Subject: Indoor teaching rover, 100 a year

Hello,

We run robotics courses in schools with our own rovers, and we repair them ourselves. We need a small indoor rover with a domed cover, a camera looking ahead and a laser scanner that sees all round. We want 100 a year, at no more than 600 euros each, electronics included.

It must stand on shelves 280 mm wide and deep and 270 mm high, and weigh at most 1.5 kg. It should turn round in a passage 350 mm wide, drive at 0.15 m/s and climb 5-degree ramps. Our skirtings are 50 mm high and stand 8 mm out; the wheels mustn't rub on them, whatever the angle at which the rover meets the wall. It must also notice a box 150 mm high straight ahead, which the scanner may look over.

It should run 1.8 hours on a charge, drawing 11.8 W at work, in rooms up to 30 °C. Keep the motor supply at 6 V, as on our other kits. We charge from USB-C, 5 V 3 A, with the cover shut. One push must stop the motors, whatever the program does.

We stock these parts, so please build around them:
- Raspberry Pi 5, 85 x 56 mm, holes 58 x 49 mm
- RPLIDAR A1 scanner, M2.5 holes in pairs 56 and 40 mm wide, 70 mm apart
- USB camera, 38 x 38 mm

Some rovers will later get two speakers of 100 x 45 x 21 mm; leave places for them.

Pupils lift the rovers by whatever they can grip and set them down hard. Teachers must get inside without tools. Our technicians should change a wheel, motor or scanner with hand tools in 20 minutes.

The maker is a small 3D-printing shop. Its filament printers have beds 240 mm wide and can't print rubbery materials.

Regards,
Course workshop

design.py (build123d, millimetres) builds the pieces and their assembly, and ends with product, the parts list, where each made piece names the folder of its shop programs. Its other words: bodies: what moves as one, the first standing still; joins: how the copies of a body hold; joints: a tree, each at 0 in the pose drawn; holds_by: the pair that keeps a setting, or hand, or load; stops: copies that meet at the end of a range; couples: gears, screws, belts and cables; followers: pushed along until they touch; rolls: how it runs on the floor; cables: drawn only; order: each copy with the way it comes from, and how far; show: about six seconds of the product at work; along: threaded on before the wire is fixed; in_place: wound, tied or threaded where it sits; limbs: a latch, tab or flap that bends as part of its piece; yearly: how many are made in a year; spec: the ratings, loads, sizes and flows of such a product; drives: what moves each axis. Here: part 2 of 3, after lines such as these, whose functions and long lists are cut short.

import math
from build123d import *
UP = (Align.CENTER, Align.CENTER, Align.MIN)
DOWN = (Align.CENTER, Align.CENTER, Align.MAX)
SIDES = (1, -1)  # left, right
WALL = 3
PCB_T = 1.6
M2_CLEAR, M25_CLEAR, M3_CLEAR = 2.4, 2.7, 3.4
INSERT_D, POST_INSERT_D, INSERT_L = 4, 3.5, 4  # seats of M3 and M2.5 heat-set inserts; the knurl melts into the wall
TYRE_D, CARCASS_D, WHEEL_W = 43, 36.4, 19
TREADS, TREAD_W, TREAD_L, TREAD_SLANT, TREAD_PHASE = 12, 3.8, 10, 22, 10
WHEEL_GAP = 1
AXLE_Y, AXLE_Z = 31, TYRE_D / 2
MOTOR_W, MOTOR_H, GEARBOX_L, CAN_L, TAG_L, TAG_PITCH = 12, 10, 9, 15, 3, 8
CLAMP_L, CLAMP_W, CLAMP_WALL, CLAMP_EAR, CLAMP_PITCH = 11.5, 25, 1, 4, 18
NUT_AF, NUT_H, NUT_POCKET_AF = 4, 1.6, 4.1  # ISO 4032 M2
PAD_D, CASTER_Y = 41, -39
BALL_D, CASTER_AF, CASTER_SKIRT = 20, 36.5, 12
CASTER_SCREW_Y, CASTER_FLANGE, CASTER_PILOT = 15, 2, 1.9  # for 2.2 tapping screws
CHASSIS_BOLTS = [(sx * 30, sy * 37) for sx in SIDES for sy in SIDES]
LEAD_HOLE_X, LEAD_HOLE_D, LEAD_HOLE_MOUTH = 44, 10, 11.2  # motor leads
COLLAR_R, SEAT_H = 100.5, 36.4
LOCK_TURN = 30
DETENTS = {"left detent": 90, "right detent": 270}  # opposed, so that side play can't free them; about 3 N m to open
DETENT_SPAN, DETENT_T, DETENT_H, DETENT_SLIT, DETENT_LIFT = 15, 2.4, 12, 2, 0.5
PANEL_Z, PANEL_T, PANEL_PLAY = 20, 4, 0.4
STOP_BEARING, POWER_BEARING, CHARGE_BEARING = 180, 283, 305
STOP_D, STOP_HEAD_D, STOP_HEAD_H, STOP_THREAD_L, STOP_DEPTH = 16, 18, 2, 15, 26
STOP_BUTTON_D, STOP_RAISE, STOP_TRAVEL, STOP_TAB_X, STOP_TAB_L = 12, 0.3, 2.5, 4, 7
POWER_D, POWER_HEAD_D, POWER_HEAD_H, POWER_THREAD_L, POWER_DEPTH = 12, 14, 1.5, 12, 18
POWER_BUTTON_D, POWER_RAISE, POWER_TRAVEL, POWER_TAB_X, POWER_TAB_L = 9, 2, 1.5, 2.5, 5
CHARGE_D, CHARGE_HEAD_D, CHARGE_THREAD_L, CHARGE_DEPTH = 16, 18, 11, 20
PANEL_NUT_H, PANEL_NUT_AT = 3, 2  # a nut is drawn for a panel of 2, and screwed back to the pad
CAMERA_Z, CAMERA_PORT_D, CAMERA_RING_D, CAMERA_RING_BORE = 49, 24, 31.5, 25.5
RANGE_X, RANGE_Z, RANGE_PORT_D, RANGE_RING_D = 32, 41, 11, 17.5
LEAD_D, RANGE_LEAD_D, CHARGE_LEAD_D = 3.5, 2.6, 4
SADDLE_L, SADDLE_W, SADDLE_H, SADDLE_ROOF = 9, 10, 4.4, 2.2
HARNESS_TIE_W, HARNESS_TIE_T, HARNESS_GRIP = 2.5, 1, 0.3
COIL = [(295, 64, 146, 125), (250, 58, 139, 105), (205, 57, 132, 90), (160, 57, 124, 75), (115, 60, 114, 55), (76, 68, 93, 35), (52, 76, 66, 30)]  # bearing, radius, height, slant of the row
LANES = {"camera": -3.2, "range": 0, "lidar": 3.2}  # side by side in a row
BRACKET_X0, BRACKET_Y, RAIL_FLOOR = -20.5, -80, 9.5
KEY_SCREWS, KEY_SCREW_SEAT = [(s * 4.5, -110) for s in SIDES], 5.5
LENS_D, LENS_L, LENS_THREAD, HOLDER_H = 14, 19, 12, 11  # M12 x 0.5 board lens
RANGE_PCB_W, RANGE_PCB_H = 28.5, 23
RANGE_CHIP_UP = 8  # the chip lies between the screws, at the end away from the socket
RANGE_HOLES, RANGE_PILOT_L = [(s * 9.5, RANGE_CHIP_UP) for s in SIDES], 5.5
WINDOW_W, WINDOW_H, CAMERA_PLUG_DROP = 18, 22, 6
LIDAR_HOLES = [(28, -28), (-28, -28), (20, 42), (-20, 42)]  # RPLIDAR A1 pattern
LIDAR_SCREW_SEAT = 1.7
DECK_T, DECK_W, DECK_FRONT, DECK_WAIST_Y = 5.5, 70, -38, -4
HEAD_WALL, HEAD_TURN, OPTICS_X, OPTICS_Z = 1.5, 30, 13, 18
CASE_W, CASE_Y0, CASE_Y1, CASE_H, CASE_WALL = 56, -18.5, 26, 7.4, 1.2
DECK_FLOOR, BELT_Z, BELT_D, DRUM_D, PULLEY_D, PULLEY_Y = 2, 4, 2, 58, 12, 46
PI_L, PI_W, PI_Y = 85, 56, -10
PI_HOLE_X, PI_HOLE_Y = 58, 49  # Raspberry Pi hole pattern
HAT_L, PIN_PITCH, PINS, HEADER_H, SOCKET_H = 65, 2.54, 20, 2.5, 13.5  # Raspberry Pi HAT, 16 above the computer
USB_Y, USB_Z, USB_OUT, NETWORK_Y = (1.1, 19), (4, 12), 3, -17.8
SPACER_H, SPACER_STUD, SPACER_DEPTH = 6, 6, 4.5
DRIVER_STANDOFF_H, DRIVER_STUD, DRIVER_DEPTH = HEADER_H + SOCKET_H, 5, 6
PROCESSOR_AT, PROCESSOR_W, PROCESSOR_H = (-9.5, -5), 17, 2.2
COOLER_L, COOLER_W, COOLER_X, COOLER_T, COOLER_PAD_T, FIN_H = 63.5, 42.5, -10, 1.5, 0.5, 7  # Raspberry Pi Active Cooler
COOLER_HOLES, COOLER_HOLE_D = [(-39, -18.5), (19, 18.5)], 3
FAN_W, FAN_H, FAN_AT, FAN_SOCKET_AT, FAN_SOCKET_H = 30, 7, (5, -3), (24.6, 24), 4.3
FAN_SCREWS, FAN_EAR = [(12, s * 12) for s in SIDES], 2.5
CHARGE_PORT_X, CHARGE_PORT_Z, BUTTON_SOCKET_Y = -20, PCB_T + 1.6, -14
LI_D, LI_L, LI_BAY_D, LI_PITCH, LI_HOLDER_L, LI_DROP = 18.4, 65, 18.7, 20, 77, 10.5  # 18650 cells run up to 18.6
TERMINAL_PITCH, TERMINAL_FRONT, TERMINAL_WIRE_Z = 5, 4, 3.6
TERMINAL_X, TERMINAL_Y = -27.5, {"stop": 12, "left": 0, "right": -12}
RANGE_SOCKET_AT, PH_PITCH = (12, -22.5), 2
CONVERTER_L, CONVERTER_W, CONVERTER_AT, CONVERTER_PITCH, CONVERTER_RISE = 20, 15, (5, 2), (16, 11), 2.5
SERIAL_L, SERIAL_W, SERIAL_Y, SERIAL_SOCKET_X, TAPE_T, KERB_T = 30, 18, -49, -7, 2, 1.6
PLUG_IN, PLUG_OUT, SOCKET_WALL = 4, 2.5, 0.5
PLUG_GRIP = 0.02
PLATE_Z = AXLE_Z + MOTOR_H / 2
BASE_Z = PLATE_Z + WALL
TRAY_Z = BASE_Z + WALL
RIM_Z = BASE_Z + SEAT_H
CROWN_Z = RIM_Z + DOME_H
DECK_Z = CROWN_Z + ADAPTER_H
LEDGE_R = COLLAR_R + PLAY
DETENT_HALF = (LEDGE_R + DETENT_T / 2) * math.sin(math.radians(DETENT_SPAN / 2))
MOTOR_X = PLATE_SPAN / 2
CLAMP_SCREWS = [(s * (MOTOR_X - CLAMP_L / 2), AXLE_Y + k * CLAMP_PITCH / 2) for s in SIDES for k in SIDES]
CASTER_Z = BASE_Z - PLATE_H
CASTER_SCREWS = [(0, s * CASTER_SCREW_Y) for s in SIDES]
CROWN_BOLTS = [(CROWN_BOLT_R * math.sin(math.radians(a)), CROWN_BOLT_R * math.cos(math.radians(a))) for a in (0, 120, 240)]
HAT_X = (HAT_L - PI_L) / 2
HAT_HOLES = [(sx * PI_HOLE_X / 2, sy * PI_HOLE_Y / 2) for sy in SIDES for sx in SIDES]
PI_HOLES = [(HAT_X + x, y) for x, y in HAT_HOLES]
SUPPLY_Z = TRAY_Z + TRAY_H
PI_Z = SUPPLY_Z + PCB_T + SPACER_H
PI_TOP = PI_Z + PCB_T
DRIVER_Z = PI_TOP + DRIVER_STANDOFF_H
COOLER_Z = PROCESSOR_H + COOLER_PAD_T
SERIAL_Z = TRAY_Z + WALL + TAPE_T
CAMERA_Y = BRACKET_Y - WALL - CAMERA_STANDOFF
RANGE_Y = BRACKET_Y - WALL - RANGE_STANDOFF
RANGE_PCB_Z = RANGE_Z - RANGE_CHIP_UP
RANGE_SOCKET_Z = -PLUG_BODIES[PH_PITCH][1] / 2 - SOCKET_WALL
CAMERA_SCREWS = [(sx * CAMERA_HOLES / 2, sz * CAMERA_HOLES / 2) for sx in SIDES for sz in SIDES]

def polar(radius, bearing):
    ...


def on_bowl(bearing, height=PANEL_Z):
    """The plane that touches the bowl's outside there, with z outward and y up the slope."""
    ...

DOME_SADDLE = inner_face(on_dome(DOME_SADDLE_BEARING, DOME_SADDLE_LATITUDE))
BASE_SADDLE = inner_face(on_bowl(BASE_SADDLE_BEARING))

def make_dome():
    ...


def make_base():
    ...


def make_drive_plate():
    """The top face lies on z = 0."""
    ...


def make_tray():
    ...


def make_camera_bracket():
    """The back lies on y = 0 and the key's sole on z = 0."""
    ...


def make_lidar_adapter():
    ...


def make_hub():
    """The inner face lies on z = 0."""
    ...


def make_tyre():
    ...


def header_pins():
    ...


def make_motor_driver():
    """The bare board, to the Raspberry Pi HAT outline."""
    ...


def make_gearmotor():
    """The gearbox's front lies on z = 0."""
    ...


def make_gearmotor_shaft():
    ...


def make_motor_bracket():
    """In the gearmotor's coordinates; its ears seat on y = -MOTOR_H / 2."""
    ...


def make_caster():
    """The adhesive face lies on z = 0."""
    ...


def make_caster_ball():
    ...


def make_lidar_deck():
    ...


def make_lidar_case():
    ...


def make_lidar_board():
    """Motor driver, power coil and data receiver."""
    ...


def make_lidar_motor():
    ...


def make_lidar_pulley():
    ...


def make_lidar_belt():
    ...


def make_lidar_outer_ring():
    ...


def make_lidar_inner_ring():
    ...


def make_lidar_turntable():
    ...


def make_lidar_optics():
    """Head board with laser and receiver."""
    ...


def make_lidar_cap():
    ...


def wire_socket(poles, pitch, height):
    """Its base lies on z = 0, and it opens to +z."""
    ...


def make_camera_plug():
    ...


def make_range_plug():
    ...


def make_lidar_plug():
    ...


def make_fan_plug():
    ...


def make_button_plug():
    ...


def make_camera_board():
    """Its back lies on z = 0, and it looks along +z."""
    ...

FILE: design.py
def make_camera_lens():
    with BuildPart() as lens:
        with Locations((0, 0, PCB_T + HOLDER_H)):
            Cylinder(LENS_THREAD / 2, HOLDER_H - 4, align=DOWN)
            Cylinder(LENS_D / 2, LENS_L - HOLDER_H, align=UP)
    return lens.part


def make_range_sensor():
    """Its back lies on z = 0, it looks along +z, and its socket opens downward."""
    with BuildPart() as board:
        with BuildSketch():
            RectangleRounded(RANGE_PCB_W, RANGE_PCB_H, 1.5)
            with Locations(*RANGE_HOLES):
                Circle(1.1, mode=Mode.SUBTRACT)
        extrude(amount=PCB_T)
        with Locations((0, RANGE_CHIP_UP, PCB_T)):
            Box(4.9, 2.5, 1.6, align=UP)  # VL53L1X
        with Locations(Location((0, 6 - RANGE_PCB_H / 2, RANGE_SOCKET_Z), (90, 0, 0))):
            add(wire_socket(4, PH_PITCH, 6))
    return board.part


def make_range_socket():
    """JST PH, upright."""
    with BuildPart() as socket:
        add(wire_socket(4, PH_PITCH, 6))
        with GridLocations(PH_PITCH, 1, 4, 1):
            Box(0.5, 0.5, 3.4, align=DOWN)
    return socket.part


def stack_board():
    with BuildPart() as board:
        with BuildSketch():
            RectangleRounded(PI_L, PI_W, 3)
            with Locations(*PI_HOLES):
                Circle(M25_CLEAR / 2, mode=Mode.SUBTRACT)
        extrude(amount=PCB_T)
    return board.part


def make_supply_board():
    with BuildPart() as board:
        add(stack_board())
        with Locations((0, 0, PCB_T)):
            with Locations((5, -6), (18, -6)):
                Box(7, 7, 3, align=UP)  # chokes of the charger and the 5 V converter
            with Locations((5, 8), (18, 8), (-12, -6), (-22, 6)):
                Box(5, 5, 1, align=UP)  # charger, converter, fuel gauge and cell protection
            with Locations((HAT_X - (PINS - 3) * PIN_PITCH / 2, PI_HOLE_Y / 2)):
                with GridLocations(PIN_PITCH, PIN_PITCH, 3, 2):
                    Cylinder(0.75, SPACER_H, align=UP)  # spring pins under the computer's header
        with BuildSketch(Plane((CHARGE_PORT_X, -PI_W / 2 - 1, CHARGE_PORT_Z), x_dir=(1, 0, 0), z_dir=(0, 1, 0))):  # USB-C charging socket
            SlotOverall(9, 3.3)
            SlotOverall(8.25 - PLUG_GRIP, 2.4 - PLUG_GRIP, mode=Mode.SUBTRACT)
        extrude(amount=7.4)
        with Locations(Plane((5 - PI_L / 2, BUTTON_SOCKET_Y, CHARGE_PORT_Z), x_dir=(0, 1, 0), z_dir=(-1, 0, 0))):  # for an outside power button
            add(wire_socket(2, 1.25, 5))
    return board.part


def make_cell_holder():
    """Hangs under the supply board; its lips and end contacts grip two 18650 cells."""
    with BuildPart() as holder:
        Box(LI_HOLDER_L, 2 * LI_PITCH + 1, LI_DROP + 3, align=DOWN)
        with Locations(*[Location((0, s * LI_PITCH / 2, -LI_DROP), (0, 90, 0)) for s in SIDES]):
            Cylinder(LI_BAY_D / 2, LI_L, mode=Mode.SUBTRACT)
        with Locations((0, 0, -LI_DROP + 3)):
            with GridLocations(44, 1, 2, 1):
                Box(20, 2 * LI_PITCH + 1, 7, align=DOWN, mode=Mode.SUBTRACT)  # room for fingers
    return holder.part


def round_cell(d, length, button):
    with BuildPart() as cell:
        Cylinder(d / 2, length - 1.2, align=UP)
        chamfer(cell.edges().filter_by(GeomType.CIRCLE), 0.4)
        Cylinder(button / 2, length, align=UP)
    return cell.part


def make_lithium_cell():
    return round_cell(LI_D, LI_L, 6.6)


def make_computer():
    with BuildPart() as board:
        add(stack_board())
        with Locations((8 - PI_L / 2, 0, 0)):  # memory card in its holder
            Box(17, 12, 1.5, align=DOWN)
        with Locations(*[(x, y, PCB_T) for x, y in COOLER_HOLES]):
            Hole(COOLER_HOLE_D / 2)
    return board.part


def make_computer_chips():
    """Processor, memory, port controller and the 40-pin header, on the board's top face."""
    with BuildPart() as chips:
        for x, y, length, width, height in ((*PROCESSOR_AT, PROCESSOR_W, PROCESSOR_W, PROCESSOR_H), (-9.5, 11.5, 14.5, 10, 1), (16, 7, 12, 12, 1.2), (-31, -13, 6, 6, 1)):
            with Locations((x, y)):
                Box(length, width, height, align=UP)
        with Locations((HAT_X, PI_HOLE_Y / 2)):
            Box(PINS * PIN_PITCH, 2 * PIN_PITCH, HEADER_H, align=UP)
            with header_pins():
                Box(0.64, 0.64, HEADER_H + 6, align=UP)
    return chips.part


def make_computer_sockets():
    mouth = (Align.MAX, Align.CENTER, Align.CENTER)
    with BuildPart() as sockets:
        with Locations((PI_L / 2 + USB_OUT, 0)):
            with Locations(*[(0, y, 7.8) for y in USB_Y]):
                Box(17.5, 14.5, 15.6, align=mouth)
            with Locations(*[(0, y, z) for y in USB_Y for z in USB_Z]):
                Box(12, 12 - PLUG_GRIP, 4.5 - PLUG_GRIP, align=mouth, mode=Mode.SUBTRACT)  # USB-A
            with Locations((0, NETWORK_Y, 6.75)):
                Box(21, 16, 13.5, align=mouth)
                Box(15, 11.7, 8, align=mouth, mode=Mode.SUBTRACT)  # RJ45
        for x, width in ((-31.3, 9), (-16.7, 6.5), (-3.3, 6.5)):  # USB-C and two micro HDMI
            with Locations((x, 2.5 - PI_W / 2, 1.6)):
                Box(width, 7, 3.2)
                with Locations((0, -1, 0)):
                    Box(width - 0.8, 6, 2.4, mode=Mode.SUBTRACT)
        with Locations(Location(FAN_SOCKET_AT, 90)):
            add(wire_socket(4, 1, FAN_SOCKET_H))
    return sockets.part


def make_cooler():
    """The heat sink's underside lies on z = 0; the fan blows along its fins, toward -x."""
    with BuildPart() as sink:
        with BuildSketch():
            with Locations((COOLER_X, 0)):
                RectangleRounded(COOLER_L, COOLER_W, 3)
            with Locations(*COOLER_HOLES):
                Circle(COOLER_HOLE_D / 2, mode=Mode.SUBTRACT)
            with Locations(FAN_AT):
                with Locations(*FAN_SCREWS):
                    Circle(1, mode=Mode.SUBTRACT)
        extrude(amount=COOLER_T)
        with Locations((FAN_AT[0] - FAN_W / 2 - 15.5, 2, COOLER_T)):
            with GridLocations(1, 3, 1, 12):
                Box(28, 1, FIN_H, align=UP)
    return sink.part


def make_cooler_pad():
    with BuildPart() as pad:
        Box(PROCESSOR_W - 2, PROCESSOR_W - 2, COOLER_PAD_T, align=UP)
    return pad.part


def make_cooler_fan():
    """A blower that draws from above; its wheel is drawn standing."""
    with BuildPart() as fan:
        Box(FAN_W, FAN_W, FAN_H, align=UP)
        fillet(fan.edges().filter_by(Axis.Z).group_by(Axis.X)[-1], 6)
        with Locations((0, 0, 0.8)):
            Cylinder(FAN_W / 2 - 1, FAN_H - 1.6, align=UP, mode=Mode.SUBTRACT)
            Box(FAN_W / 2, FAN_W - 4, FAN_H - 1.6, align=(Align.MAX, Align.CENTER, Align.MIN), mode=Mode.SUBTRACT)  # outlet
            Cylinder(FAN_W / 2 - 4, FAN_H, align=UP, mode=Mode.SUBTRACT)  # inlet
            Cylinder(6, FAN_H - 2, align=UP)
            with PolarLocations(9, 13):
                Box(7, 0.5, FAN_H - 2.5, align=UP)
        with Locations(*[(x, y, FAN_H) for x, y in FAN_SCREWS]):
            CounterBoreHole(1.1, 2.4, FAN_H - FAN_EAR)
    return fan.part


def make_cooler_screw():
    return screw(2, FAN_EAR + COOLER_T, 3.5, 1.3, 1.3)


def make_cooler_pin():
    """A split push pin: its head bears on z = 0, and its barb catches under the computer; its spring is left out."""
    r, grip = COOLER_HOLE_D / 2 - 0.05, COOLER_T + COOLER_Z + PCB_T
    with BuildPart() as pin:
        with BuildSketch(Plane.XZ):
            Polygon((0, 3), (0, -grip - 2.5), (r - 0.4, -grip - 2.5), (r + 0.4, -grip), (r, -grip), (r, 0), (2.4, 0), (2.4, 3), align=None)
        revolve(axis=Axis.Z)
        with Locations((0, 0, -1)):
            Box(1.1, 2 * COOLER_HOLE_D, 2 * grip, align=DOWN, mode=Mode.SUBTRACT)
    return pin.part


def make_header_socket():
    """Hangs under the driver, whose underside lies on z = 0."""
    with BuildPart() as socket:
        Box(PINS * PIN_PITCH, 5, SOCKET_H, align=DOWN)
        with header_pins():
            Box(0.6, 0.6, 3, align=UP)
            with Locations((0, 0, -SOCKET_H)):
                Box(0.64 - PLUG_GRIP, 0.64 - PLUG_GRIP, 6.5, align=UP, mode=Mode.SUBTRACT)
    return socket.part


def make_terminal_block():
    """Two screw clamps; the wires enter from -y."""
    with BuildPart() as block:
        with BuildSketch(Plane.YZ):
            Polygon((-TERMINAL_FRONT, 0), (3.6, 0), (3.6, 6.4), (3.2, 10), (1.4 - TERMINAL_FRONT, 10), (-TERMINAL_FRONT, 6.4), align=None)
        extrude(amount=TERMINAL_PITCH, both=True)
        with GridLocations(TERMINAL_PITCH, 1, 2, 1):
            with Locations((0, -TERMINAL_FRONT, TERMINAL_WIRE_Z)):
                Box(2.8, TERMINAL_FRONT + 1, 3.2, align=(Align.CENTER, Align.MIN, Align.CENTER), mode=Mode.SUBTRACT)
            with Locations((0, 0, 8.2)):
                Cylinder(1.9, 2, align=UP, mode=Mode.SUBTRACT)
                Box(3.6, 0.6, 1.6, mode=Mode.SUBTRACT)
            Cylinder(0.5, 3.8, align=DOWN)
    return block.part


def make_converter():
    """Stands by its four pins on the driver, whose top face lies on z = 0."""
    with BuildPart() as board:
        with Locations((0, 0, CONVERTER_RISE)):
            Box(CONVERTER_L, CONVERTER_W, PCB_T, align=UP)
        with Locations((0, 0, CONVERTER_RISE + PCB_T)):
            Box(6, 6, 3, align=UP)  # choke
        with GridLocations(*CONVERTER_PITCH, 2, 2):
            Box(2.5, 2.5, CONVERTER_RISE, align=UP)
            Box(0.6, 0.6, 3, align=DOWN)
    return board.part


def usb_plug(shell, grip, cable):
    """The grip's front lies on z = 0, and the shell points to +z."""
    with BuildPart() as plug:
        Box(grip[0], grip[1], grip[2] - 7, align=DOWN)
        fillet(plug.edges().filter_by(Axis.Z), 2)
        with Locations((0, 0, -grip[2])):
            Cone(cable / 2 + 0.4, cable / 2 + 1.2, 7, align=UP)
        Box(*shell, align=UP)
    return plug.part


def make_usb_plug():
    return usb_plug((12, 4.5, 12), (16, 8, 26), LEAD_D)


def make_micro_usb_plug():
    return usb_plug((6.85, 1.8, 5), (10.6, 7, 18), LEAD_D)


def make_charge_plug():
    with BuildPart() as plug:
        add(usb_plug((6, 2, 1), (12, 6.4, 22), CHARGE_LEAD_D))
        with BuildSketch():  # USB-C
            SlotOverall(8.25, 2.4)
        extrude(amount=6.65)
    return plug.part


def make_serial_board():
    with BuildPart() as board:
        with BuildSketch():
            RectangleRounded(SERIAL_L, SERIAL_W, 1.5)
        extrude(amount=PCB_T)
        with Locations((0, 0, PCB_T)):
            with Locations((3, 0)):
                Box(5, 5, 1, align=UP)
            with Locations(Location((SERIAL_SOCKET_X, 0, 0), (0, 0, 90))):
                add(wire_socket(7, 1.25, 5))
            with Locations((SERIAL_L / 2 + 0.5, 0, 1.3)):  # micro USB
                Box(6, 7.6, 2.6, align=(Align.MAX, Align.CENTER, Align.CENTER))
                Box(5, 6.85 - PLUG_GRIP, 1.8 - PLUG_GRIP, align=(Align.MAX, Align.CENTER, Align.CENTER), mode=Mode.SUBTRACT)
    return board.part


def make_foam_tape():
    with BuildPart() as tape:
        Box(SERIAL_L - 4, SERIAL_W - 3, TAPE_T, align=UP)
    return tape.part


# ---- Bought: buttons and charging socket, with the bowl's outside on z = 0 ----

def button_body(d, head_d, head_h, thread_l, depth, button_d, travel, tabs, tab_l):
    with BuildPart() as body:
        Cylinder(head_d / 2, head_h, align=UP)
        chamfer(body.edges().sort_by(Axis.Z)[-1], 0.8)
        Cylinder(d / 2, thread_l, align=DOWN)
        Cylinder(d / 2 - 1, depth, align=DOWN)
        with Locations(*[(x, 0, -depth) for x in tabs]):
            Box(0.5, 2.2 if d < 14 else 2.8, tab_l, align=DOWN)  # solder tabs
            with Locations(Location((0, 0, 2 - tab_l), (0, 90, 0))):
                Cylinder(0.6, 1, mode=Mode.SUBTRACT)
        with Locations((0, 0, head_h)):
            Cylinder(button_d / 2 + 0.1, 2.6 + travel, align=DOWN, mode=Mode.SUBTRACT)
    return body.part


def button(d, head_h, proud):
    with BuildPart() as knob:
        with Locations((0, 0, head_h + proud)):
            Cylinder(d / 2, 2.5 + proud, align=DOWN)
        fillet(knob.edges().sort_by(Axis.Z)[-1], 0.25)
    return knob.part


def panel_nut(across_flats, d):
    with BuildPart() as nut:
        with BuildSketch(Plane.XY.offset(-PANEL_NUT_AT)):
            RegularPolygon(across_flats / 2, 6, major_radius=False)
            Circle(d / 2 + 0.04, mode=Mode.SUBTRACT)
        extrude(amount=-PANEL_NUT_H)
    return nut.part


def make_stop_switch():
    return button_body(STOP_D, STOP_HEAD_D, STOP_HEAD_H, STOP_THREAD_L, STOP_DEPTH, STOP_BUTTON_D, STOP_TRAVEL, (-STOP_TAB_X, 0, STOP_TAB_X), STOP_TAB_L)


def make_stop_button():
    return button(STOP_BUTTON_D, STOP_HEAD_H, STOP_RAISE)


def make_stop_nut():
    return panel_nut(STOP_HEAD_D, STOP_D)


def make_power_switch():
    return button_body(POWER_D, POWER_HEAD_D, POWER_HEAD_H, POWER_THREAD_L, POWER_DEPTH, POWER_BUTTON_D, POWER_TRAVEL, (-POWER_TAB_X, POWER_TAB_X), POWER_TAB_L)


def make_power_button():
    return button(POWER_BUTTON_D, POWER_HEAD_H, POWER_RAISE)


def make_power_nut():
    return panel_nut(POWER_HEAD_D, POWER_D)


def make_charge_socket():
    with BuildPart() as socket:
        Cylinder(CHARGE_HEAD_D / 2, 2, align=UP)
        chamfer(socket.edges().sort_by(Axis.Z)[-1], 0.8)
        Cylinder(CHARGE_D / 2, CHARGE_THREAD_L, align=DOWN)
        with Locations((0, 0, -CHARGE_DEPTH)):
            Cone(CHARGE_LEAD_D / 2 + 1, CHARGE_D / 2 - 2, CHARGE_DEPTH - CHARGE_THREAD_L, align=UP)
        with BuildSketch(Plane.XY.offset(2)):  # USB-C mouth and tongue
            SlotOverall(8.4, 2.6)
            Rectangle(6.7, 0.7, mode=Mode.SUBTRACT)
        extrude(amount=-6.7, mode=Mode.SUBTRACT)
    return socket.part


def make_charge_nut():
    return panel_nut(CHARGE_HEAD_D, CHARGE_D)


# ---- Bought: ties ----

def shut_tie(width, thickness, span, height, head):
    """Drawn shut round a tunnel's roof, whose underside lies on z = 0, and what lies on it."""
    with BuildPart() as tie:
        with BuildSketch(Plane.YZ):
            with Locations((0, height / 2)):
                RectangleRounded(span + 2 * thickness, height + 2 * thickness, thickness)
                Rectangle(span, height, mode=Mode.SUBTRACT)
        extrude(amount=width / 2, both=True)
        with Locations((0, 0, height)):
            Box(*head, align=UP)
    return tie.part


def make_harness_tie():
    return shut_tie(HARNESS_TIE_W, HARNESS_TIE_T, SADDLE_W, SADDLE_ROOF + LEAD_D - HARNESS_GRIP, (4.6, 4.6, 3.6))


# ---- Bought: fasteners ----

def screw(d, length, head_d, head_h, key, domed=True):
    with BuildPart() as part:
        with BuildSketch(Plane.XZ):
            with BuildLine():
                top = (0.65 * key if domed else head_d / 2 - 0.2, head_h)
                rim = (head_d / 2, 0.15 * head_h if domed else head_h - 0.2)
                Polyline(top, (0, head_h), (0, -length), (0.38 * d, -length), (d / 2, 0.12 * d - length), (d / 2, 0), (head_d / 2, 0), rim)
                RadiusArc(rim, top, -0.6 * head_d)
            make_face()
        revolve(axis=Axis.Z)
        with BuildSketch(Plane.XY.offset(head_h)):
            RegularPolygon(key / 2, 6, major_radius=False)
        extrude(amount=-0.6 * head_h, mode=Mode.SUBTRACT)
    return part.part


def make_chassis_screw():
    return screw(3, 10, 5.7, 1.65, 2)


def make_bracket_screw():
    return screw(3, 10, 5.7, 1.65, 2)


def make_crown_screw():
    return screw(3, 6, 5.7, 1.65, 2)


def make_lidar_screw():
    return screw(2.5, 25, 4.7, 1.4, 1.5)


def make_standoff_screw():
    return screw(2.5, 6, 4.7, 1.4, 1.5)


def make_motor_screw():
    return screw(2, 8, 3.8, 2, 1.5, domed=False)


def make_camera_screw():
    return screw(2, 8, 3.8, 1.4, 1.5, domed=False)


def make_range_screw():
    return screw(2, 6, 3.5, 1.3, 1.3)


def make_caster_screw():
    with BuildPart() as part:
        with BuildSketch(Plane.XZ):
            Polygon((0, -6.5), (0.2, -6.5), (1.1, -4.7), (1.1, 0), (2.1, 0), (2.1, 1), (1.4, 1.8), (0, 1.8), align=None)
        revolve(axis=Axis.Z)
        with Locations((0, 0, 1.8)):
            with PolarLocations(0, 2, angular_range=180):
                Box(2.2, 0.5, 2, mode=Mode.SUBTRACT)
    return part.part


def make_motor_nut():
    with BuildPart() as nut:
        with BuildSketch():
            RegularPolygon(NUT_AF / 2, 6, major_radius=False)
            Circle(1, mode=Mode.SUBTRACT)
        extrude(amount=NUT_H)
    return nut.part


def standoff(height, stud, depth):
    """M2.5, male-female; the hexagon seats on z = 0."""
    with BuildPart() as part:
        with BuildSketch():
            RegularPolygon(2.5, 6, major_radius=False, rotation=30)
        extrude(amount=height)
        Cylinder(1.25, stud, align=DOWN)
        chamfer(part.edges().group_by(Axis.Z)[0], 0.3)
        with Locations((0, 0, height)):
            Hole(1.25, depth)
    return part.part


def make_spacer():
    return standoff(SPACER_H, SPACER_STUD, SPACER_DEPTH)


def make_driver_standoff():
    return standoff(DRIVER_STANDOFF_H, DRIVER_STUD, DRIVER_DEPTH)


def heat_set_insert(outside, thread):
    with BuildPart() as part:
        Cylinder(outside / 2, INSERT_L, align=DOWN)
        Hole(thread / 2)
    return part.part


def make_insert():
    return heat_set_insert(INSERT_D, 3)


def make_post_insert():
    return heat_set_insert(POST_INSERT_D, 2.5)


# ---- Places ----

def facing(origin, z_dir, x_dir):
    return Plane(origin, x_dir=x_dir, z_dir=z_dir).location


def from_below(x, y, z):
    return Location((x, y, z), (180, 0, 0))


MOTORS = [facing((s * MOTOR_X, AXLE_Y, AXLE_Z), (s, 0, 0), (0, -s, 0)) for s in SIDES]
HUBS = [m * Location((0, 0, WHEEL_GAP)) for m in MOTORS]
TYRES = [facing((s * (MOTOR_X + WHEEL_GAP + WHEEL_W / 2) - WHEEL_W / 2, AXLE_Y, AXLE_Z), (1, 0, 0), (0, -1, 0)) * Rotation(0, 0, -TREAD_PHASE - 180 / TREADS) for s in SIDES]
LIDAR = Location((0, 0, DECK_Z))
LIDAR_HEAD = Location((0, 0, DECK_Z), (0, 0, HEAD_TURN))
CAMERA = facing((0, CAMERA_Y, RIM_Z + CAMERA_Z), (0, -1, 0), (1, 0, 0))
RANGE = facing((RANGE_X, RANGE_Y, RIM_Z + RANGE_PCB_Z), (0, -1, 0), (1, 0, 0))
DRIVER = Location((HAT_X, PI_Y, DRIVER_Z))
TERMINALS = {name: DRIVER * Location((TERMINAL_X, y, PCB_T), (0, 0, -90)) for name, y in TERMINAL_Y.items()}
CAMERA_PLUG = CAMERA * Location((0, -CAMERA_PLUG_DROP, -5))
RANGE_PLUGS = [RANGE * Location((0, -RANGE_PCB_H / 2, RANGE_SOCKET_Z), (-90, 0, 0)), DRIVER * from_below(*RANGE_SOCKET_AT, PCB_T + 6)]
LIDAR_PLUGS = [LIDAR * Location((0, 0, -CASE_H)), Location((SERIAL_SOCKET_X, SERIAL_Y, SERIAL_Z + PCB_T + 5), (0, 0, 90)) * Rotation(180, 0, 0)]
USB_PLUGS = [facing((PI_L / 2 + USB_OUT, PI_Y + y, PI_TOP + USB_Z[1]), (-1, 0, 0), (0, 1, 0)) for y in USB_Y]
MICRO_PLUG = facing((SERIAL_L / 2 + 0.5, SERIAL_Y, SERIAL_Z + PCB_T + 1.3), (-1, 0, 0), (0, 1, 0))
STOP, POWER, CHARGE = [Location((0, 0, BASE_Z)) * on_bowl(bearing).location for bearing in (STOP_BEARING, POWER_BEARING, CHARGE_BEARING)]

PANEL_NUT = Location((0, 0, PANEL_NUT_AT - PANEL_T))
CHARGE_PLUG = facing((CHARGE_PORT_X, PI_Y - PI_W / 2 - 1, SUPPLY_Z + CHARGE_PORT_Z), (0, 1, 0), (1, 0, 0))
BUTTON_PLUG = facing((-PI_L / 2, PI_Y + BUTTON_SOCKET_Y, SUPPLY_Z + CHARGE_PORT_Z), (-1, 0, 0), (0, 1, 0)) * Rotation(180, 0, 0)
COOLER = Location((0, PI_Y, PI_TOP + COOLER_Z))
FAN = COOLER * Location((*FAN_AT, COOLER_T))
FAN_PLUG = Location((0, PI_Y, PI_TOP + FAN_SOCKET_H)) * Location(FAN_SOCKET_AT, 90) * Rotation(180, 0, 0)
SADDLES = {"dome": Location((0, 0, RIM_Z)) * DOME_SADDLE.location, "chassis": Location((0, 0, BASE_Z)) * BASE_SADDLE.location}

if __name__ == "__main__":
    gearmotor, shaft, motor_bracket, hub, tyre = make_gearmotor(), make_gearmotor_shaft(), make_motor_bracket(), make_hub(), make_tyre()
    insert, lithium_cell, terminal_block = make_insert(), make_lithium_cell(), make_terminal_block()
    assembly = Compound(children=[
        Location((0, 0, BASE_Z)) * make_drive_plate(),  # Drive plate-1
        Location((0, 0, BASE_Z)) * make_base(),  # Base-1
        STOP * make_stop_switch(),  # Stop switch-1
        STOP * make_stop_button(),  # Stop button-1
        STOP * PANEL_NUT * make_stop_nut(),  # Stop nut-1
        POWER * make_power_switch(),  # Power switch-1
        POWER * make_power_button(),  # Power button-1
        POWER * PANEL_NUT * make_power_nut(),  # Power nut-1
        CHARGE * make_charge_socket(),  # Charge socket-1
        CHARGE * PANEL_NUT * make_charge_nut(),  # Charge nut-1
        Location((0, 0, TRAY_Z)) * make_tray(),  # Tray-1
        *[Location((x, PI_Y + y, SUPPLY_Z)) * make_post_insert() for x, y in PI_HOLES],  # Post insert
        *[from_below(x, y, TRAY_Z) * insert for x, y in CHASSIS_BOLTS],  # Insert
        *[from_below(x, y, PLATE_Z) * make_chassis_screw() for x, y in CHASSIS_BOLTS],  # Chassis screw
        *[place * gearmotor for place in MOTORS],  # Gearmotor
        *[place * shaft for place in MOTORS],  # Gearmotor shaft
        *[place * motor_bracket for place in MOTORS],  # Motor bracket
        *[from_below(x, y, PLATE_Z - CLAMP_EAR) * make_motor_screw() for x, y in CLAMP_SCREWS],  # Motor screw
        *[Location((x, y, BASE_Z - NUT_H)) * make_motor_nut() for x, y in CLAMP_SCREWS],  # Motor nut
        *[place * hub for place in HUBS],  # Hub
        *[place * tyre for place in TYRES],  # Tyre
        Location((0, CASTER_Y, CASTER_Z)) * make_caster(),  # Caster-1
        Location((0, CASTER_Y, BALL_D / 2)) * make_caster_ball(),  # Caster ball-1
        *[from_below(x, CASTER_Y + y, CASTER_Z - CASTER_FLANGE) * make_caster_screw() for x, y in CASTER_SCREWS],  # Caster screw
        Location((0, PI_Y, SUPPLY_Z)) * make_supply_board(),  # Supply board-1
        Location((0, PI_Y, SUPPLY_Z)) * make_cell_holder(),  # Cell holder-1
        *[Location((-s * LI_L / 2, PI_Y + s * LI_PITCH / 2, SUPPLY_Z - LI_DROP), (0, s * 90, 0)) * lithium_cell for s in SIDES],  # Lithium cell
        CHARGE_PLUG * make_charge_plug(),  # Charge plug-1
        BUTTON_PLUG * make_button_plug(),  # Button plug-1
        *[Location((x, PI_Y + y, SUPPLY_Z + PCB_T)) * make_spacer() for x, y in PI_HOLES],  # Spacer
        Location((0, PI_Y, PI_Z)) * make_computer(),  # Computer-1
        Location((0, PI_Y, PI_TOP)) * make_computer_chips(),  # Computer chips-1
        Location((0, PI_Y, PI_TOP)) * make_computer_sockets(),  # Computer sockets-1
        COOLER * make_cooler(),  # Cooler-1
        COOLER * Location((*PROCESSOR_AT, -COOLER_PAD_T)) * make_cooler_pad(),  # Cooler pad-1
        FAN * make_cooler_fan(),  # Cooler fan-1
        *[FAN * Location((x, y, FAN_EAR)) * make_cooler_screw() for x, y in FAN_SCREWS],  # Cooler screw
        *[COOLER * Location((x, y, COOLER_T)) * make_cooler_pin() for x, y in COOLER_HOLES],  # Cooler pin
        FAN_PLUG * make_fan_plug(),  # Fan plug-1
        DRIVER * make_motor_driver(),  # Motor driver-1
        DRIVER * Location((0, PI_HOLE_Y / 2, 0)) * make_header_socket(),  # Header socket-1
        *[place * terminal_block for place in TERMINALS.values()],  # Terminal block
        DRIVER * Location((*RANGE_SOCKET_AT, PCB_T)) * make_range_socket(),  # Range socket-1
        *[DRIVER * Location((x, y, -DRIVER_STANDOFF_H)) * make_driver_standoff() for x, y in HAT_HOLES],  # Driver standoff
        *[DRIVER * Location((x, y, PCB_T)) * make_standoff_screw() for x, y in HAT_HOLES],  # Standoff screw
        DRIVER * Location((*CONVERTER_AT, PCB_T)) * make_converter(),  # Converter-1
        Location((0, SERIAL_Y, TRAY_Z + WALL)) * make_foam_tape(),  # Foam tape-1
        Location((0, SERIAL_Y, SERIAL_Z)) * make_serial_board(),  # Serial board-1
        MICRO_PLUG * make_micro_usb_plug(),  # Micro USB plug-1
        *[place * make_usb_plug() for place in USB_PLUGS],  # USB plug
        *[place * Location((0, 0, SADDLE_H - SADDLE_ROOF)) * make_harness_tie() for place in SADDLES.values()],  # Harness tie
        Location((0, 0, RIM_Z)) * make_dome(),  # Dome-1
        Location((0, BRACKET_Y, RIM_Z + RAIL_FLOOR)) * make_camera_bracket(),  # Camera bracket-1
        *[from_below(x, y, RIM_Z + KEY_SCREW_SEAT) * make_bracket_screw() for x, y in KEY_SCREWS],  # Bracket screw
        CAMERA * make_camera_board(),  # Camera board-1
        CAMERA * make_camera_lens(),  # Camera lens-1
        *[CAMERA * Location((x, y, PCB_T)) * make_camera_screw() for x, y in CAMERA_SCREWS],  # Camera screw
        CAMERA_PLUG * make_camera_plug(),  # Camera plug-1
        RANGE * make_range_sensor(),  # Range sensor-1
        *[RANGE * Location((x, y, PCB_T)) * make_range_screw() for x, y in RANGE_HOLES],  # Range screw
        *[place * make_range_plug() for place in RANGE_PLUGS],  # Range plug
        Location((0, 0, CROWN_Z)) * make_lidar_adapter(),  # Lidar adapter-1
        *[from_below(x, y, CROWN_Z) * insert for x, y in CROWN_BOLTS],  # Insert
        *[from_below(x, y, CROWN_Z - WALL) * make_crown_screw() for x, y in CROWN_BOLTS],  # Crown screw
        *[from_below(x, y, CROWN_Z + LIDAR_SCREW_SEAT) * make_lidar_screw() for x, y in LIDAR_HOLES],  # Lidar screw
        LIDAR * make_lidar_deck(),  # Lidar deck-1
        LIDAR * make_lidar_case(),  # Lidar case-1
        LIDAR * make_lidar_board(),  # Lidar board-1
        LIDAR * Location((0, PULLEY_Y, 0)) * make_lidar_motor(),  # Lidar motor-1
        LIDAR * Location((0, PULLEY_Y, 0)) * make_lidar_pulley(),  # Lidar pulley-1
        LIDAR * Location((0, 0, BELT_Z)) * make_lidar_belt(),  # Lidar belt-1
        LIDAR * Location((0, 0, DECK_FLOOR)) * make_lidar_outer_ring(),  # Lidar outer ring-1
        LIDAR * Location((0, 0, DECK_FLOOR)) * make_lidar_inner_ring(),  # Lidar inner ring-1
        LIDAR_HEAD * make_lidar_turntable(),  # Lidar turntable-1
        LIDAR_HEAD * make_lidar_optics(),  # Lidar optics-1
        LIDAR_HEAD * make_lidar_cap(),  # Lidar cap-1
        *[place * make_lidar_plug() for place in LIDAR_PLUGS],  # Lidar plug
    ])


def copies(name, count, first=1):
    return [f"{name}-{k}" for k in range(first, first + count)]


def bought(name, material, finish, grams, **more):
    return {"bought": name, "material": material, "finish": finish, "grams": grams, **more}


def forming_screw(name, d, pitch, length, grams):
    """A screw that forms its own thread in a printed pilot hole."""
    return bought(name, "steel", "zinc steel", grams, threads=[{"male": True, "d": d, "pitch": -pitch, "from": [0, 0, 0], "to": [0, 0, -length]}])


def tapped(x, y, depth, d=2.5, pitch=0.45):
    return {"male": False, "d": d, "pitch": pitch, "from": [x, y, 0], "to": [x, y, depth]}


def thread(male, d, pitch, start, end):
    return {"male": male, "d": d, "pitch": pitch, "from": [0, 0, start], "to": [0, 0, end]}


def nut_thread(d, pitch):
    return thread(False, d, pitch, -PANEL_NUT_AT, -PANEL_NUT_AT - PANEL_NUT_H)


def standoff_piece(height, stud, depth, grams):
    return bought(f"male-female hexagon standoff M2.5 x {height:g} + {stud}, 5 across flats, brass", "brass", "brass", grams,
                  threads=[thread(True, 2.5, 0.45, 0, -stud), thread(False, 2.5, 0.45, height, height - depth)])


def lens_thread(male, length):
    return thread(male, LENS_THREAD, 0.5, PCB_T + HOLDER_H, PCB_T + HOLDER_H - length)


def put(names, way, travel=30, **more):
    return {"put": [names] if isinstance(names, str) else names, "from": way, "travel": travel, **more}


def point(place, x, y, z):
    return list((place * Location((x, y, z))).position)


def along(place, sign=1):
    """The way that a place's z axis points."""
    return list(Plane(place).z_dir * sign)


def detent_limb(name, side):
    corners = [(side * x, side * y) for x, y in ((COLLAR_R - 3, 1 - DETENT_HALF), (LEDGE_R + DETENT_T + 0.2, 1 + DETENT_HALF))]
    return {"name": name, "of": "Dome-1", "box": [[*min(corners), 0], [*max(corners), DETENT_H + 0.5]],
            "at": [side * (LEDGE_R + 0.6), side * (1 - DETENT_HALF), DETENT_H / 2], "axis": BELOW, "range": [0, 3.2]}


def harness(name):
    """A lead's way from the dome's tie to the base's: a coil of 350, so that the dome can be stood beside the base with all leads plugged in."""
    lane, high = LANES[name], SADDLE_H + (LEAD_D - HARNESS_GRIP) / 2
    first, last = [[(body, point(place, end * SADDLE_L / 2, lane, high), Plane(place).x_dir) for end in (-1, 1)] for body, place in SADDLES.items()]
    spots = [Vector(first[-1][1])]
    for bearing, radius, z, slant in COIL:
        aside = Vector(1.2 * lane, 0).rotate(Axis.Z, slant)
        spots.append(Vector(*polar(radius + aside.X, bearing), z + aside.Y))
    spots.append(Vector(last[0][1]))
    coil = [("dome" if k < 2 else "chassis", at, ((after - at).normalized() + (at - before).normalized()).normalized()) for k, (before, at, after) in enumerate(zip(spots, spots[1:], spots[2:]))]
    return first + coil + last


def lead(d, finish, *points):
    return {"d": d, "finish": finish, "through": [[body, list(at), list(way)] for body, at, way in points]}


def terminal(name, pole):
    """The end of a wire in a screw clamp, and the straight run before it."""
    place = TERMINALS[name]
    return [("chassis", point(place, pole * TERMINAL_PITCH / 2, y, TERMINAL_WIRE_Z), (1, 0, 0)) for y in (-TERMINAL_FRONT - 3, 0.9)]


def motor_lead(side, pole):
    """From a solder tag up through plate, base and tray; the left pair crosses behind the stack."""
    tag_x, y = side * (MOTOR_X - GEARBOX_L - CAN_L - TAG_L), AXLE_Y + 1.5 * pole
    end = terminal("left" if side > 0 else "right", -pole)
    end_y, end_z = end[0][1][1:]
    rise = [("chassis", (tag_x, AXLE_Y + pole * TAG_PITCH / 2, AXLE_Z), (-side, 0, 0)),
            ("chassis", (side * LEAD_HOLE_X, y, BASE_Z), (0, 0, 1)),
            ("chassis", (side * LEAD_HOLE_X, y, TRAY_Z + 8), (0, 0, 1))]
    if side > 0:
        run = [("chassis", (28, 22 + pole, 60), (-1, 0, 0)), ("chassis", (-40, 22 + pole, 64), (-1, 0, 0.1)), ("chassis", (-60 - pole, end_y + 13, end_z - 8), (0, -1, 0.4))]
    else:
        run = [("chassis", (-54 - pole, 14, 58), (-0.3, -1, 0.5)), ("chassis", (-62 - pole, end_y + 12, end_z - 12), (0, -1, 0.7))]
    return lead(1.2, "red pvc" if pole > 0 else "black pvc", *rise, *run, *end)


def stop_tab(x, sign):
    """The end of a wire at one of the stop switch's tabs, running toward it (1) or away (-1)."""
    return "chassis", point(STOP, x, 0, -STOP_DEPTH - STOP_TAB_L), along(STOP, sign)


def button_wire(pole):
    """From the power switch's tab to its plug on the supply board."""
    return lead(1, "blue pvc", ("chassis", point(POWER, pole * POWER_TAB_X, 0, -POWER_DEPTH - POWER_TAB_L), along(POWER, -1)), ("chassis", (-61, -17 - 2 * pole, 70), (1, -0.4, -0.3)),
                ("chassis", point(BUTTON_PLUG, -0.6 * pole, 0, -PLUG_OUT), LEFT))


GEARMOTOR = "micro metal gear motor N20, 6 V, 100 rpm"
CASTER = "self-adhesive ball castor, 20 mm ball, 22 high, 5 kg"
SCANNER = "360 degree laser scanner RPLIDAR A1 with its DC motor and belt, 5 V 2 W"
COMPUTER = "single-board computer Raspberry Pi 5 with memory card, 5 V 7 W"
ACTIVE_COOLER = "Raspberry Pi Active Cooler: heat sink, thermal pad, push pins and blower fan 5 V 0.3 W"
STOP_UNIT = "panel push button 16 mm, latching, flush, 3 A"
POWER_UNIT = "panel push button 12 mm, momentary, raised, 2 A"
CHARGE_UNIT = "round USB-C panel socket M16 with nut, on an extension lead, 5 V 3 A"
SUPPLY = "UPS board for 2 x 18650, 5 V 5 A, with USB-C charger, power button input, cell protection and thermistor"
CAMERA_UNIT = "USB camera module 38 x 38 with M12 lens, 5 V 1 W"
LIDAR_FIXED = [f"Lidar {n}-1" for n in ("deck", "case", "board", "motor", "belt", "outer ring")]
LIDAR_TURNING = [f"Lidar {n}-1" for n in ("turntable", "inner ring", "optics", "cap")]
ABOVE, BELOW, AHEAD, BEHIND, LEFT, RIGHT = [0, 0, 1], [0, 0, -1], [0, -1, 0], [0, 1, 0], [1, 0, 0], [-1, 0, 0]
PURPLE = "#8a5cc8 plastic"

product = {
    "name": "Dome rover with lidar",
    "yearly": 100,
    "pieces": {
        "Dome": {"folder": "dome", "material": "PA12", "finish": "white plastic"},  # sintered, since it is wider than the filament bed
        "Base": {"folder": "base", "material": "PETG", "finish": "black plastic"},
        "Drive plate": {"folder": "drive_plate", "material": "PETG", "finish": "#55575b plastic"},
        "Tray": {"folder": "tray", "material": "PETG", "finish": PURPLE},
        "Camera bracket": {"folder": "camera_bracket", "material": "PETG", "finish": PURPLE},
        "Lidar adapter": {"folder": "lidar_adapter", "material": "PETG", "finish": PURPLE},
        "Hub": {"folder": "hub", "material": "PETG", "finish": "#45464a plastic"},
        "Tyre": {"folder": "tyre", "material": "TPU", "finish": "black rubber"},
        "Motor driver": {"folder": "motor_driver", "material": "FR4", "finish": "#1c4f9c plastic"},
        "Gearmotor": bought(GEARMOTOR, "steel", "zinc steel", 8.5),
        "Gearmotor shaft": bought(GEARMOTOR, "steel", "steel", 1.5),
        "Motor bracket": bought("mounting bracket for N20 gear motor", "ABS", "black plastic", 1),
        "Caster": bought(CASTER, "ABS", "#303236 plastic", 10),
        "Caster ball": bought(CASTER, "steel", "steel", 32),
        "Supply board": bought(SUPPLY, "FR4", "#1b1d22 plastic", 25),
        "Cell holder": bought(SUPPLY, "PA6", "black plastic", 14),
        "Lithium cell": {"bought": "CELL 18650", "finish": "#2f7fc4 plastic", "grams": 49},  # 3.5 Ah
        "Computer": bought(COMPUTER, "FR4", "#1f7a3a plastic", 20),
        "Computer chips": bought(COMPUTER, "epoxy", "black plastic", 8),
        "Computer sockets": bought(COMPUTER, "steel", "tin", 18),
        "Cooler": bought(ACTIVE_COOLER, "aluminium", "aluminium", 17, threads=[tapped(FAN_AT[0] + x, FAN_AT[1] + y, COOLER_T, 2, 0.4) for x, y in FAN_SCREWS]),
        "Cooler screw": bought(ACTIVE_COOLER, "steel", "blackened steel", 0.15, threads=[thread(True, 2, 0.4, 0, -FAN_EAR - COOLER_T)]),
        "Cooler pad": bought(ACTIVE_COOLER, "silicone", "grey plastic", 0.3),
        "Cooler fan": bought(ACTIVE_COOLER, "PBT", "black plastic", 6),
        "Cooler pin": bought(ACTIVE_COOLER, "pa66", "natural white nylon", 0.2),
        "Fan plug": bought("JST SH plug, 4 poles, crimped on its lead", "pa66", "white plastic", 0.1),
        "Stop switch": bought(STOP_UNIT, "stainless steel 304", "stainless steel", 13.7, threads=[thread(True, STOP_D, 1, 0, -STOP_THREAD_L)]),
        "Stop button": bought(STOP_UNIT, "stainless steel 304", "red paint", 2.3),
        "Stop nut": bought(STOP_UNIT, "nickel brass", "nickel", 2.4, threads=[nut_thread(STOP_D, 1)]),
        "Power switch": bought(POWER_UNIT, "stainless steel 304", "stainless steel", 5, threads=[thread(True, POWER_D, 0.75, 0, -POWER_THREAD_L)]),
        "Power button": bought(POWER_UNIT, "stainless steel 304", "stainless steel", 0.8),
        "Power nut": bought(POWER_UNIT, "nickel brass", "nickel", 1.1, threads=[nut_thread(POWER_D, 0.75)]),
        "Button plug": bought("JST 1.25 plug, 2 poles, crimped on its lead", "pa66", "white plastic", 0.1),
        "Charge socket": bought(CHARGE_UNIT, "pvc", "black plastic", 5, threads=[thread(True, CHARGE_D, 1, 0, -CHARGE_THREAD_L)]),
        "Charge nut": bought(CHARGE_UNIT, "pa66", "black plastic", 0.4, threads=[nut_thread(CHARGE_D, 1)]),
        "Charge plug": bought("type C end of a USB lead, 3 A", "pvc", "black plastic", 3.3),
        "Header socket": bought("pin header, female 2x20, 2.54 mm pitch, 13.5 mm high", "PBT", "black plastic", 5),
        "Terminal block": bought("terminal block, 2 poles, pcb 5.00 mm, 2.5 mm2, 300 V, 10 A", "pa66", "green plastic", 1.8),
        "Range socket": bought("JST PH socket, 4 poles, upright, 2 A", "pa66", "white plastic", 0.3),
        "Converter": bought("step-up converter board 5 V to 6 V, 1 A, 20 x 15, on four pins", "FR4", "#1b1d22 plastic", 2),
        "Harness tie": bought("cable tie 2.5 x 100, nylon, 80 N", "pa66", "natural white nylon", 0.3, flexible=True),
        "Serial board": bought("USB serial adapter board of the laser scanner, 5 V", "FR4", "#1f7a3a plastic", 4),
        "Foam tape": bought("double-sided foam tape 26 x 15 x 2", "foam", "dark grey plastic", 0.1),
        "Camera board": bought(CAMERA_UNIT, "FR4", "black plastic", 8, threads=[lens_thread(False, HOLDER_H)]),
        "Camera lens": bought(CAMERA_UNIT, "ABS", "#35363b plastic", 5, threads=[lens_thread(True, HOLDER_H - 4)]),
        "Range sensor": bought("time-of-flight range sensor board VL53L1X, 28.5 x 23, 3.3 V", "FR4", "#3a3c40 plastic", 3),
        "Camera plug": bought("JST 1.25 plug, 4 poles, crimped on its lead", "pa66", "white plastic", 0.2),
        "Range plug": bought("JST PH plug, 4 poles, crimped on its lead", "pa66", "white plastic", 0.3),
        "Lidar plug": bought("JST 1.25 plug, 7 poles, crimped on its lead", "pa66", "black plastic", 0.3),
        "USB plug": bought("type A end of a USB lead, 2 A", "pvc", "black plastic", 6),
        "Micro USB plug": bought("short micro-B end of a USB lead, 2 A", "pvc", "black plastic", 2.5),
        "Lidar deck": bought(SCANNER, "ABS", "#dcdcdc plastic", 26, threads=[tapped(x, y, DECK_T) for x, y in LIDAR_HOLES]),
        "Lidar case": bought(SCANNER, "ABS", "#2c2d31 plastic", 6),
        "Lidar board": bought(SCANNER, "FR4", "#1f7a3a plastic", 18),
        "Lidar motor": bought(SCANNER, "steel", "#2c2d31 paint", 22),
        "Lidar pulley": bought(SCANNER, "acetal", "black plastic", 2),
        "Lidar belt": bought(SCANNER, "rubber", "black rubber", 1),
        "Lidar outer ring": bought(SCANNER, "steel", "steel", 6),
        "Lidar inner ring": bought(SCANNER, "steel", "steel", 3),
        "Lidar turntable": bought(SCANNER, "ABS", "#33343c plastic", 16),
        "Lidar optics": bought(SCANNER, "aluminium", "black paint", 50),
        "Lidar cap": bought(SCANNER, "ABS", "#33343c plastic", 16),
        "Insert": {"bought": "INSERT M3x4"},
        "Post insert": {"bought": "INSERT M2.5x4"},
        # Chassis, crown, lidar and motor screws have a locking patch on the thread (DIN 267-28)
        "Chassis screw": {"bought": "ISO7380 M3x10"},
        "Crown screw": {"bought": "ISO7380 M3x6"},
        "Lidar screw": {"bought": "ISO7380 M2.5x25"},
        "Standoff screw": {"bought": "ISO7380 M2.5x6"},
        "Motor screw": {"bought": "ISO4762 M2x8"},
        "Motor nut": {"bought": "ISO4032 M2"},
        "Caster screw": {"bought": "TAPPING 2.2x6.5"},
        "Bracket screw": forming_screw("button head socket screw M3 x 10, thread-forming", 3, 0.5, 10, 0.7),
        "Camera screw": forming_screw("pan head socket screw M2 x 8, thread-forming", 2, 0.4, 8, 0.3),
        "Range screw": forming_screw("button head socket screw M2 x 6, thread-forming", 2, 0.4, 6, 0.2),
        "Spacer": standoff_piece(SPACER_H, SPACER_STUD, SPACER_DEPTH, 1.15),
        "Driver standoff": standoff_piece(DRIVER_STANDOFF_H, DRIVER_STUD, DRIVER_DEPTH, 2.8),
    },
    "bodies": {
        "chassis": ["Drive plate-1"],
        "left wheel": ["Gearmotor shaft-1", "Hub-1", "Tyre-1"],
        "right wheel": ["Gearmotor shaft-2", "Hub-2", "Tyre-2"],
        "caster ball": ["Caster ball-1"],
        "stop button": ["Stop button-1"],
        "power button": ["Power button-1"],
        "dome": ["Dome-1", "Camera bracket-1", "Camera board-1", "Camera lens-1", "Camera plug-1", "Range sensor-1", "Range plug-1", "Lidar adapter-1", "Lidar plug-1", "Harness tie-1", *LIDAR_FIXED,
                 *copies("Bracket screw", 2), *copies("Camera screw", 4), *copies("Range screw", 2), *copies("Insert", 3, 5), *copies("Crown screw", 3), *copies("Lidar screw", 4)],
        "lidar head": LIDAR_TURNING,
        "lidar rotor": ["Lidar pulley-1"],
    },
    "joins": [
        *[[f"Hub-{k}", f"Gearmotor shaft-{k}", "press"] for k in (1, 2)],
        *[[f"Tyre-{k}", f"Hub-{k}", "press"] for k in (1, 2)],  # stretched over the hub, its bead in the groove
        *[[name, "Tray-1", "press"] for name in copies("Insert", 4) + copies("Post insert", 4)],  # melted in, and held by its knurl
        *[[name, "Lidar adapter-1", "press"] for name in copies("Insert", 3, 5)],  # melted in, and held by its knurl
        ["Caster-1", "Drive plate-1", "glue"],  # its own adhesive pad
        *[[name, "Cell holder-1", "snap"] for name in copies("Lithium cell", 2)],
        *[[name, "Motor driver-1", "solder"] for name in ("Header socket-1", "Range socket-1", "Converter-1", *copies("Terminal block", 3))],
        ["Cell holder-1", "Supply board-1", "solder"], ["Computer chips-1", "Computer-1", "solder"], ["Computer sockets-1", "Computer-1", "solder"],
        ["Header socket-1", "Computer chips-1", "press"],  # plugged on, and held by its 40 sprung contacts
        ["Harness tie-1", "Dome-1", "tie"], ["Harness tie-2", "Base-1", "tie"],
        *[[name, "Computer-1", "snap"] for name in copies("Cooler pin", 2)],
        ["Cooler pad-1", "Cooler-1", "glue"],  # it comes stuck on
        ["Foam tape-1", "Tray-1", "glue"], ["Serial board-1", "Foam tape-1", "glue"],
        ["Camera bracket-1", "Dome-1", "snap"],
        # Plugged in by hand, and held by sprung contacts
        ["Camera plug-1", "Camera board-1", "press"], ["Range plug-1", "Range sensor-1", "press"], ["Range plug-2", "Range socket-1", "press"],
        ["Lidar plug-1", "Lidar board-1", "press"], ["Lidar plug-2", "Serial board-1", "press"], ["Micro USB plug-1", "Serial board-1", "press"],
        *[[name, "Computer sockets-1", "press"] for name in (*copies("USB plug", 2), "Fan plug-1")],
        *[[name, "Supply board-1", "press"] for name in ("Charge plug-1", "Button plug-1")],
    ],
    "joints": [
        {"name": "left wheel", "type": "hinge", "on": "chassis", "moves": "left wheel", "at": [MOTOR_X, AXLE_Y, AXLE_Z], "axis": LEFT},
        {"name": "right wheel", "type": "hinge", "on": "chassis", "moves": "right wheel", "at": [-MOTOR_X, AXLE_Y, AXLE_Z], "axis": LEFT},
        {"name": "caster", "type": "ball", "on": "chassis", "moves": "caster ball", "at": [0, CASTER_Y, BALL_D / 2], "axis": LEFT, "range": [-180, 180]},  # it rolls every way without end
        {"name": "dome lock", "type": "hinge", "on": "chassis", "moves": "dome", "at": [0, 0, RIM_Z], "axis": ABOVE, "range": [0, LOCK_TURN], "holds_by": ["left detent", "Base-1"]},  # locked at 0 by both detents, and lifted off at the other stop
        {"name": "lidar", "type": "hinge", "on": "dome", "moves": "lidar head", "at": [0, 0, DECK_Z], "axis": ABOVE},
        {"name": "lidar rotor", "type": "hinge", "on": "dome", "moves": "lidar rotor", "at": [0, PULLEY_Y, DECK_Z], "axis": ABOVE},
        {"name": "stop", "type": "slide", "on": "chassis", "moves": "stop button", "at": point(STOP, 0, 0, STOP_HEAD_H), "axis": along(STOP, -1), "range": [0, STOP_TRAVEL], "holds_by": ["Stop button-1", "Stop switch-1"]},  # pushed in, it latches and opens the motor rail
        {"name": "power", "type": "slide", "on": "chassis", "moves": "power button", "at": point(POWER, 0, 0, POWER_HEAD_H), "axis": along(POWER, -1), "range": [0, POWER_TRAVEL], "holds_by": "hand"},
    ],
    "stops": [{"joint": "dome lock", "at": at, "between": ["Dome-1", "Base-1"]} for at in (0, LOCK_TURN)],
    "limbs": [detent_limb(name, 1 if bearing < 180 else -1) for name, bearing in DETENTS.items()],
    "followers": [{"joint": name, "between": [name, "Base-1"], "toward": -1} for name in DETENTS],
    "couples": [{"follows": "lidar rotor", "drive": "lidar", "between": ["Lidar pulley-1", "Lidar turntable-1"], "belt": "Lidar belt-1"}],
    "rolls": {"along": AHEAD, "wheels": [["left wheel", "Tyre-1"], ["right wheel", "Tyre-2"], ["caster.turn", "Caster ball-1"]]},
    "drives": [
        *[{"joint": joint, "by": [f"Gearmotor-{k}", f"Gearmotor shaft-{k}"], "rated": 0.03, "peak": 0.055, "speed": 600} for k, joint in ((1, "left wheel"), (2, "right wheel"))],  # an N20 at 6 V; the driver's limit of 0.2 A halves its stall torque
        {"joint": "lidar", "by": ["Lidar motor-1", "Lidar pulley-1"], "rated": 0.0025, "peak": 0.012, "speed": 3600},
    ],

    # Motor rail: the converter on the driver makes 6 V, 1 A, from the header's 5 V pins. It runs out by the stop terminal, through the stop button's closed contact (3 A) and back to the driver's 1.1 A fuse.
    #   The stop button cuts this rail itself; GPIO 22 reads the rail, so that the program doesn't start again unasked.
    #   Left and right gearmotor, 0.12 A rated: the two bridges of the DRV8847 (1 A each), terminals 1 and 2, two wires each; shorted windings brake them.
    #   Each bridge is limited to 0.2 A, which leaves 0.6 W in a blocked motor and too little torque to throw the rover on its back. GPIO 27 reads their fault pin.
    #   A watchdog puts both bridges to sleep 0.2 s after the program's last pulse on GPIO 13.
    # 5 V rail: two 18650 cells on the supply board, 5 A, through its spring pins to the computer (1.4 A at work), whose USB sockets give 1.6 A in all, and to the converter (0.34 A at the motors' rated load).
    #   The power button switches it on and off by the supply board's input, two wires; the panel's USB-C socket charges the cells by its lead, 5 V 3 A.
    #   Camera, 0.2 A: USB lead. Lidar with its motor, 0.4 A: seven-core lead, serial board, USB lead. Cooler's fan, 0.06 A: four-core lead to the computer's fan socket.
    # 3.3 V rail: header pin 1, 50 mA. The driver's PCA9685 at 0x60 and its watchdog, and the range sensor at 0x29 by a four-core lead.
    "cables": [
        *[motor_lead(side, pole) for side in SIDES for pole in SIDES],
        lead(1.4, "red pvc", stop_tab(0, -1), ("chassis", (-10, 57, 97), (-1, 0.1, 0.2)), ("chassis", (-48, 50, 96), (-0.7, -0.7, -0.1)), ("chassis", (-58, 17, 91), (0, -1, -0.1)), *terminal("stop", -1)),
        lead(1.4, "red pvc", stop_tab(STOP_TAB_X, -1), ("chassis", (-14, 50, 92), (-0.8, -0.5, 0.3)), ("chassis", (-34, 34, 97), (-0.8, -0.6, 0)), ("chassis", (-54, 10, 96), (0, -1, -0.3)), *terminal("stop", 1)),
        *[button_wire(pole) for pole in SIDES],
        lead(CHARGE_LEAD_D, "black pvc", ("chassis", point(CHARGE, 0, 0, -CHARGE_DEPTH), along(CHARGE, -1)), ("chassis", (-48, -54, 78), (0.1, -1, 0)), ("chassis", (-35, -76, 67), (1, -0.2, -0.4)),
             ("chassis", point(CHARGE_PLUG, 0, 0, -22), BEHIND)),
        lead(1.6, "black pvc", ("chassis", point(FAN, FAN_W / 2, 0, FAN_H / 2), LEFT), ("chassis", (26, -6, 76.5), (0, 1, 0.3)), ("chassis", (FAN_SOCKET_AT[0], 8, 81), BEHIND),
             ("chassis", point(FAN_PLUG, 0, 0, -PLUG_OUT), BELOW)),
        lead(LEAD_D, "black pvc", ("dome", point(CAMERA_PLUG, 0, 0, -PLUG_OUT), BEHIND), ("dome", (1, -66, 125), ABOVE), *harness("camera"),
             ("chassis", (16, -60, 57), BEHIND), ("chassis", (30, -46, 58), LEFT), ("chassis", (66, -42, 60), (1, 0.2, 0.2)), ("chassis", (86, -24, 74), (0, 1, 0.5)), ("chassis", point(USB_PLUGS[0], 0, 0, -26), RIGHT)),
        lead(RANGE_LEAD_D, "grey pvc", ("dome", point(RANGE_PLUGS[0], 0, 0, -PLUG_OUT), BELOW), ("dome", (RANGE_X + 1, -88.5, 76.5), (0.1, 1, 0)), ("dome", (RANGE_X + 2, -70, 88), (0, 0.3, 1)),
             ("dome", (20, -66, 136), (-0.6, 0, 0.8)), *harness("range"), ("chassis", (10, -72, 68), (-0.6, 0.4, 0.7)), ("chassis", (2, -56, 102), (0, 0.3, 1)),
             ("chassis", (2, -43, 112), BEHIND), ("chassis", point(RANGE_PLUGS[1], 0, 0, -PLUG_OUT - 6), BELOW), ("chassis", point(RANGE_PLUGS[1], 0, 0, -PLUG_OUT), BELOW)),
        lead(LEAD_D, "black pvc", ("dome", point(LIDAR_PLUGS[0], 0, 0, -PLUG_OUT), BELOW), ("dome", (0, 0, CROWN_Z - 2), BELOW), ("dome", (4, -16, 169), (0.3, -1, -0.1)), ("dome", (7, -50, 160), (-0.4, -1, -0.2)),
             *harness("lidar"), ("chassis", (10, -81, 61), (-1, 0.1, 0.2)), ("chassis", (-7, -62, 71), (-0.1, 1, 0)),
             ("chassis", point(LIDAR_PLUGS[1], 0, 0, -PLUG_OUT - 11), BELOW), ("chassis", point(LIDAR_PLUGS[1], 0, 0, -PLUG_OUT), BELOW)),
        lead(LEAD_D, "black pvc", ("chassis", point(MICRO_PLUG, 0, 0, -18), LEFT), ("chassis", (60, -38, 52), (0.6, 0.7, 0.4)), ("chassis", (62, 24, 60), (-0.1, 1, 0.2)),
             ("chassis", (76, 44, 74), (0.9, 0, 0.4)), ("chassis", (92, 28, 81), (0, -1, 0)), ("chassis", point(USB_PLUGS[1], 0, 0, -26), RIGHT)),
    ],
    "order": [
        {"put": ["Drive plate-1"]},
        put(copies("Motor nut", 4), ABOVE, 10),
        *[put([f"Gearmotor-{k}", f"Gearmotor shaft-{k}"], BELOW, 20) for k in (1, 2)],
        put(copies("Motor bracket", 2), BELOW, 20),
        put(copies("Motor screw", 4), BELOW, 20),
        *[step for k, way in ((1, LEFT), (2, RIGHT)) for step in (
            {"group": f"wheel {k}", "steps": [{"put": [f"Hub-{k}"]}, put(f"Tyre-{k}", RIGHT if k == 1 else LEFT, 25)]}, put(f"@wheel {k}", way, 15))],
        put(["Caster-1", "Caster ball-1"], BELOW, 15),
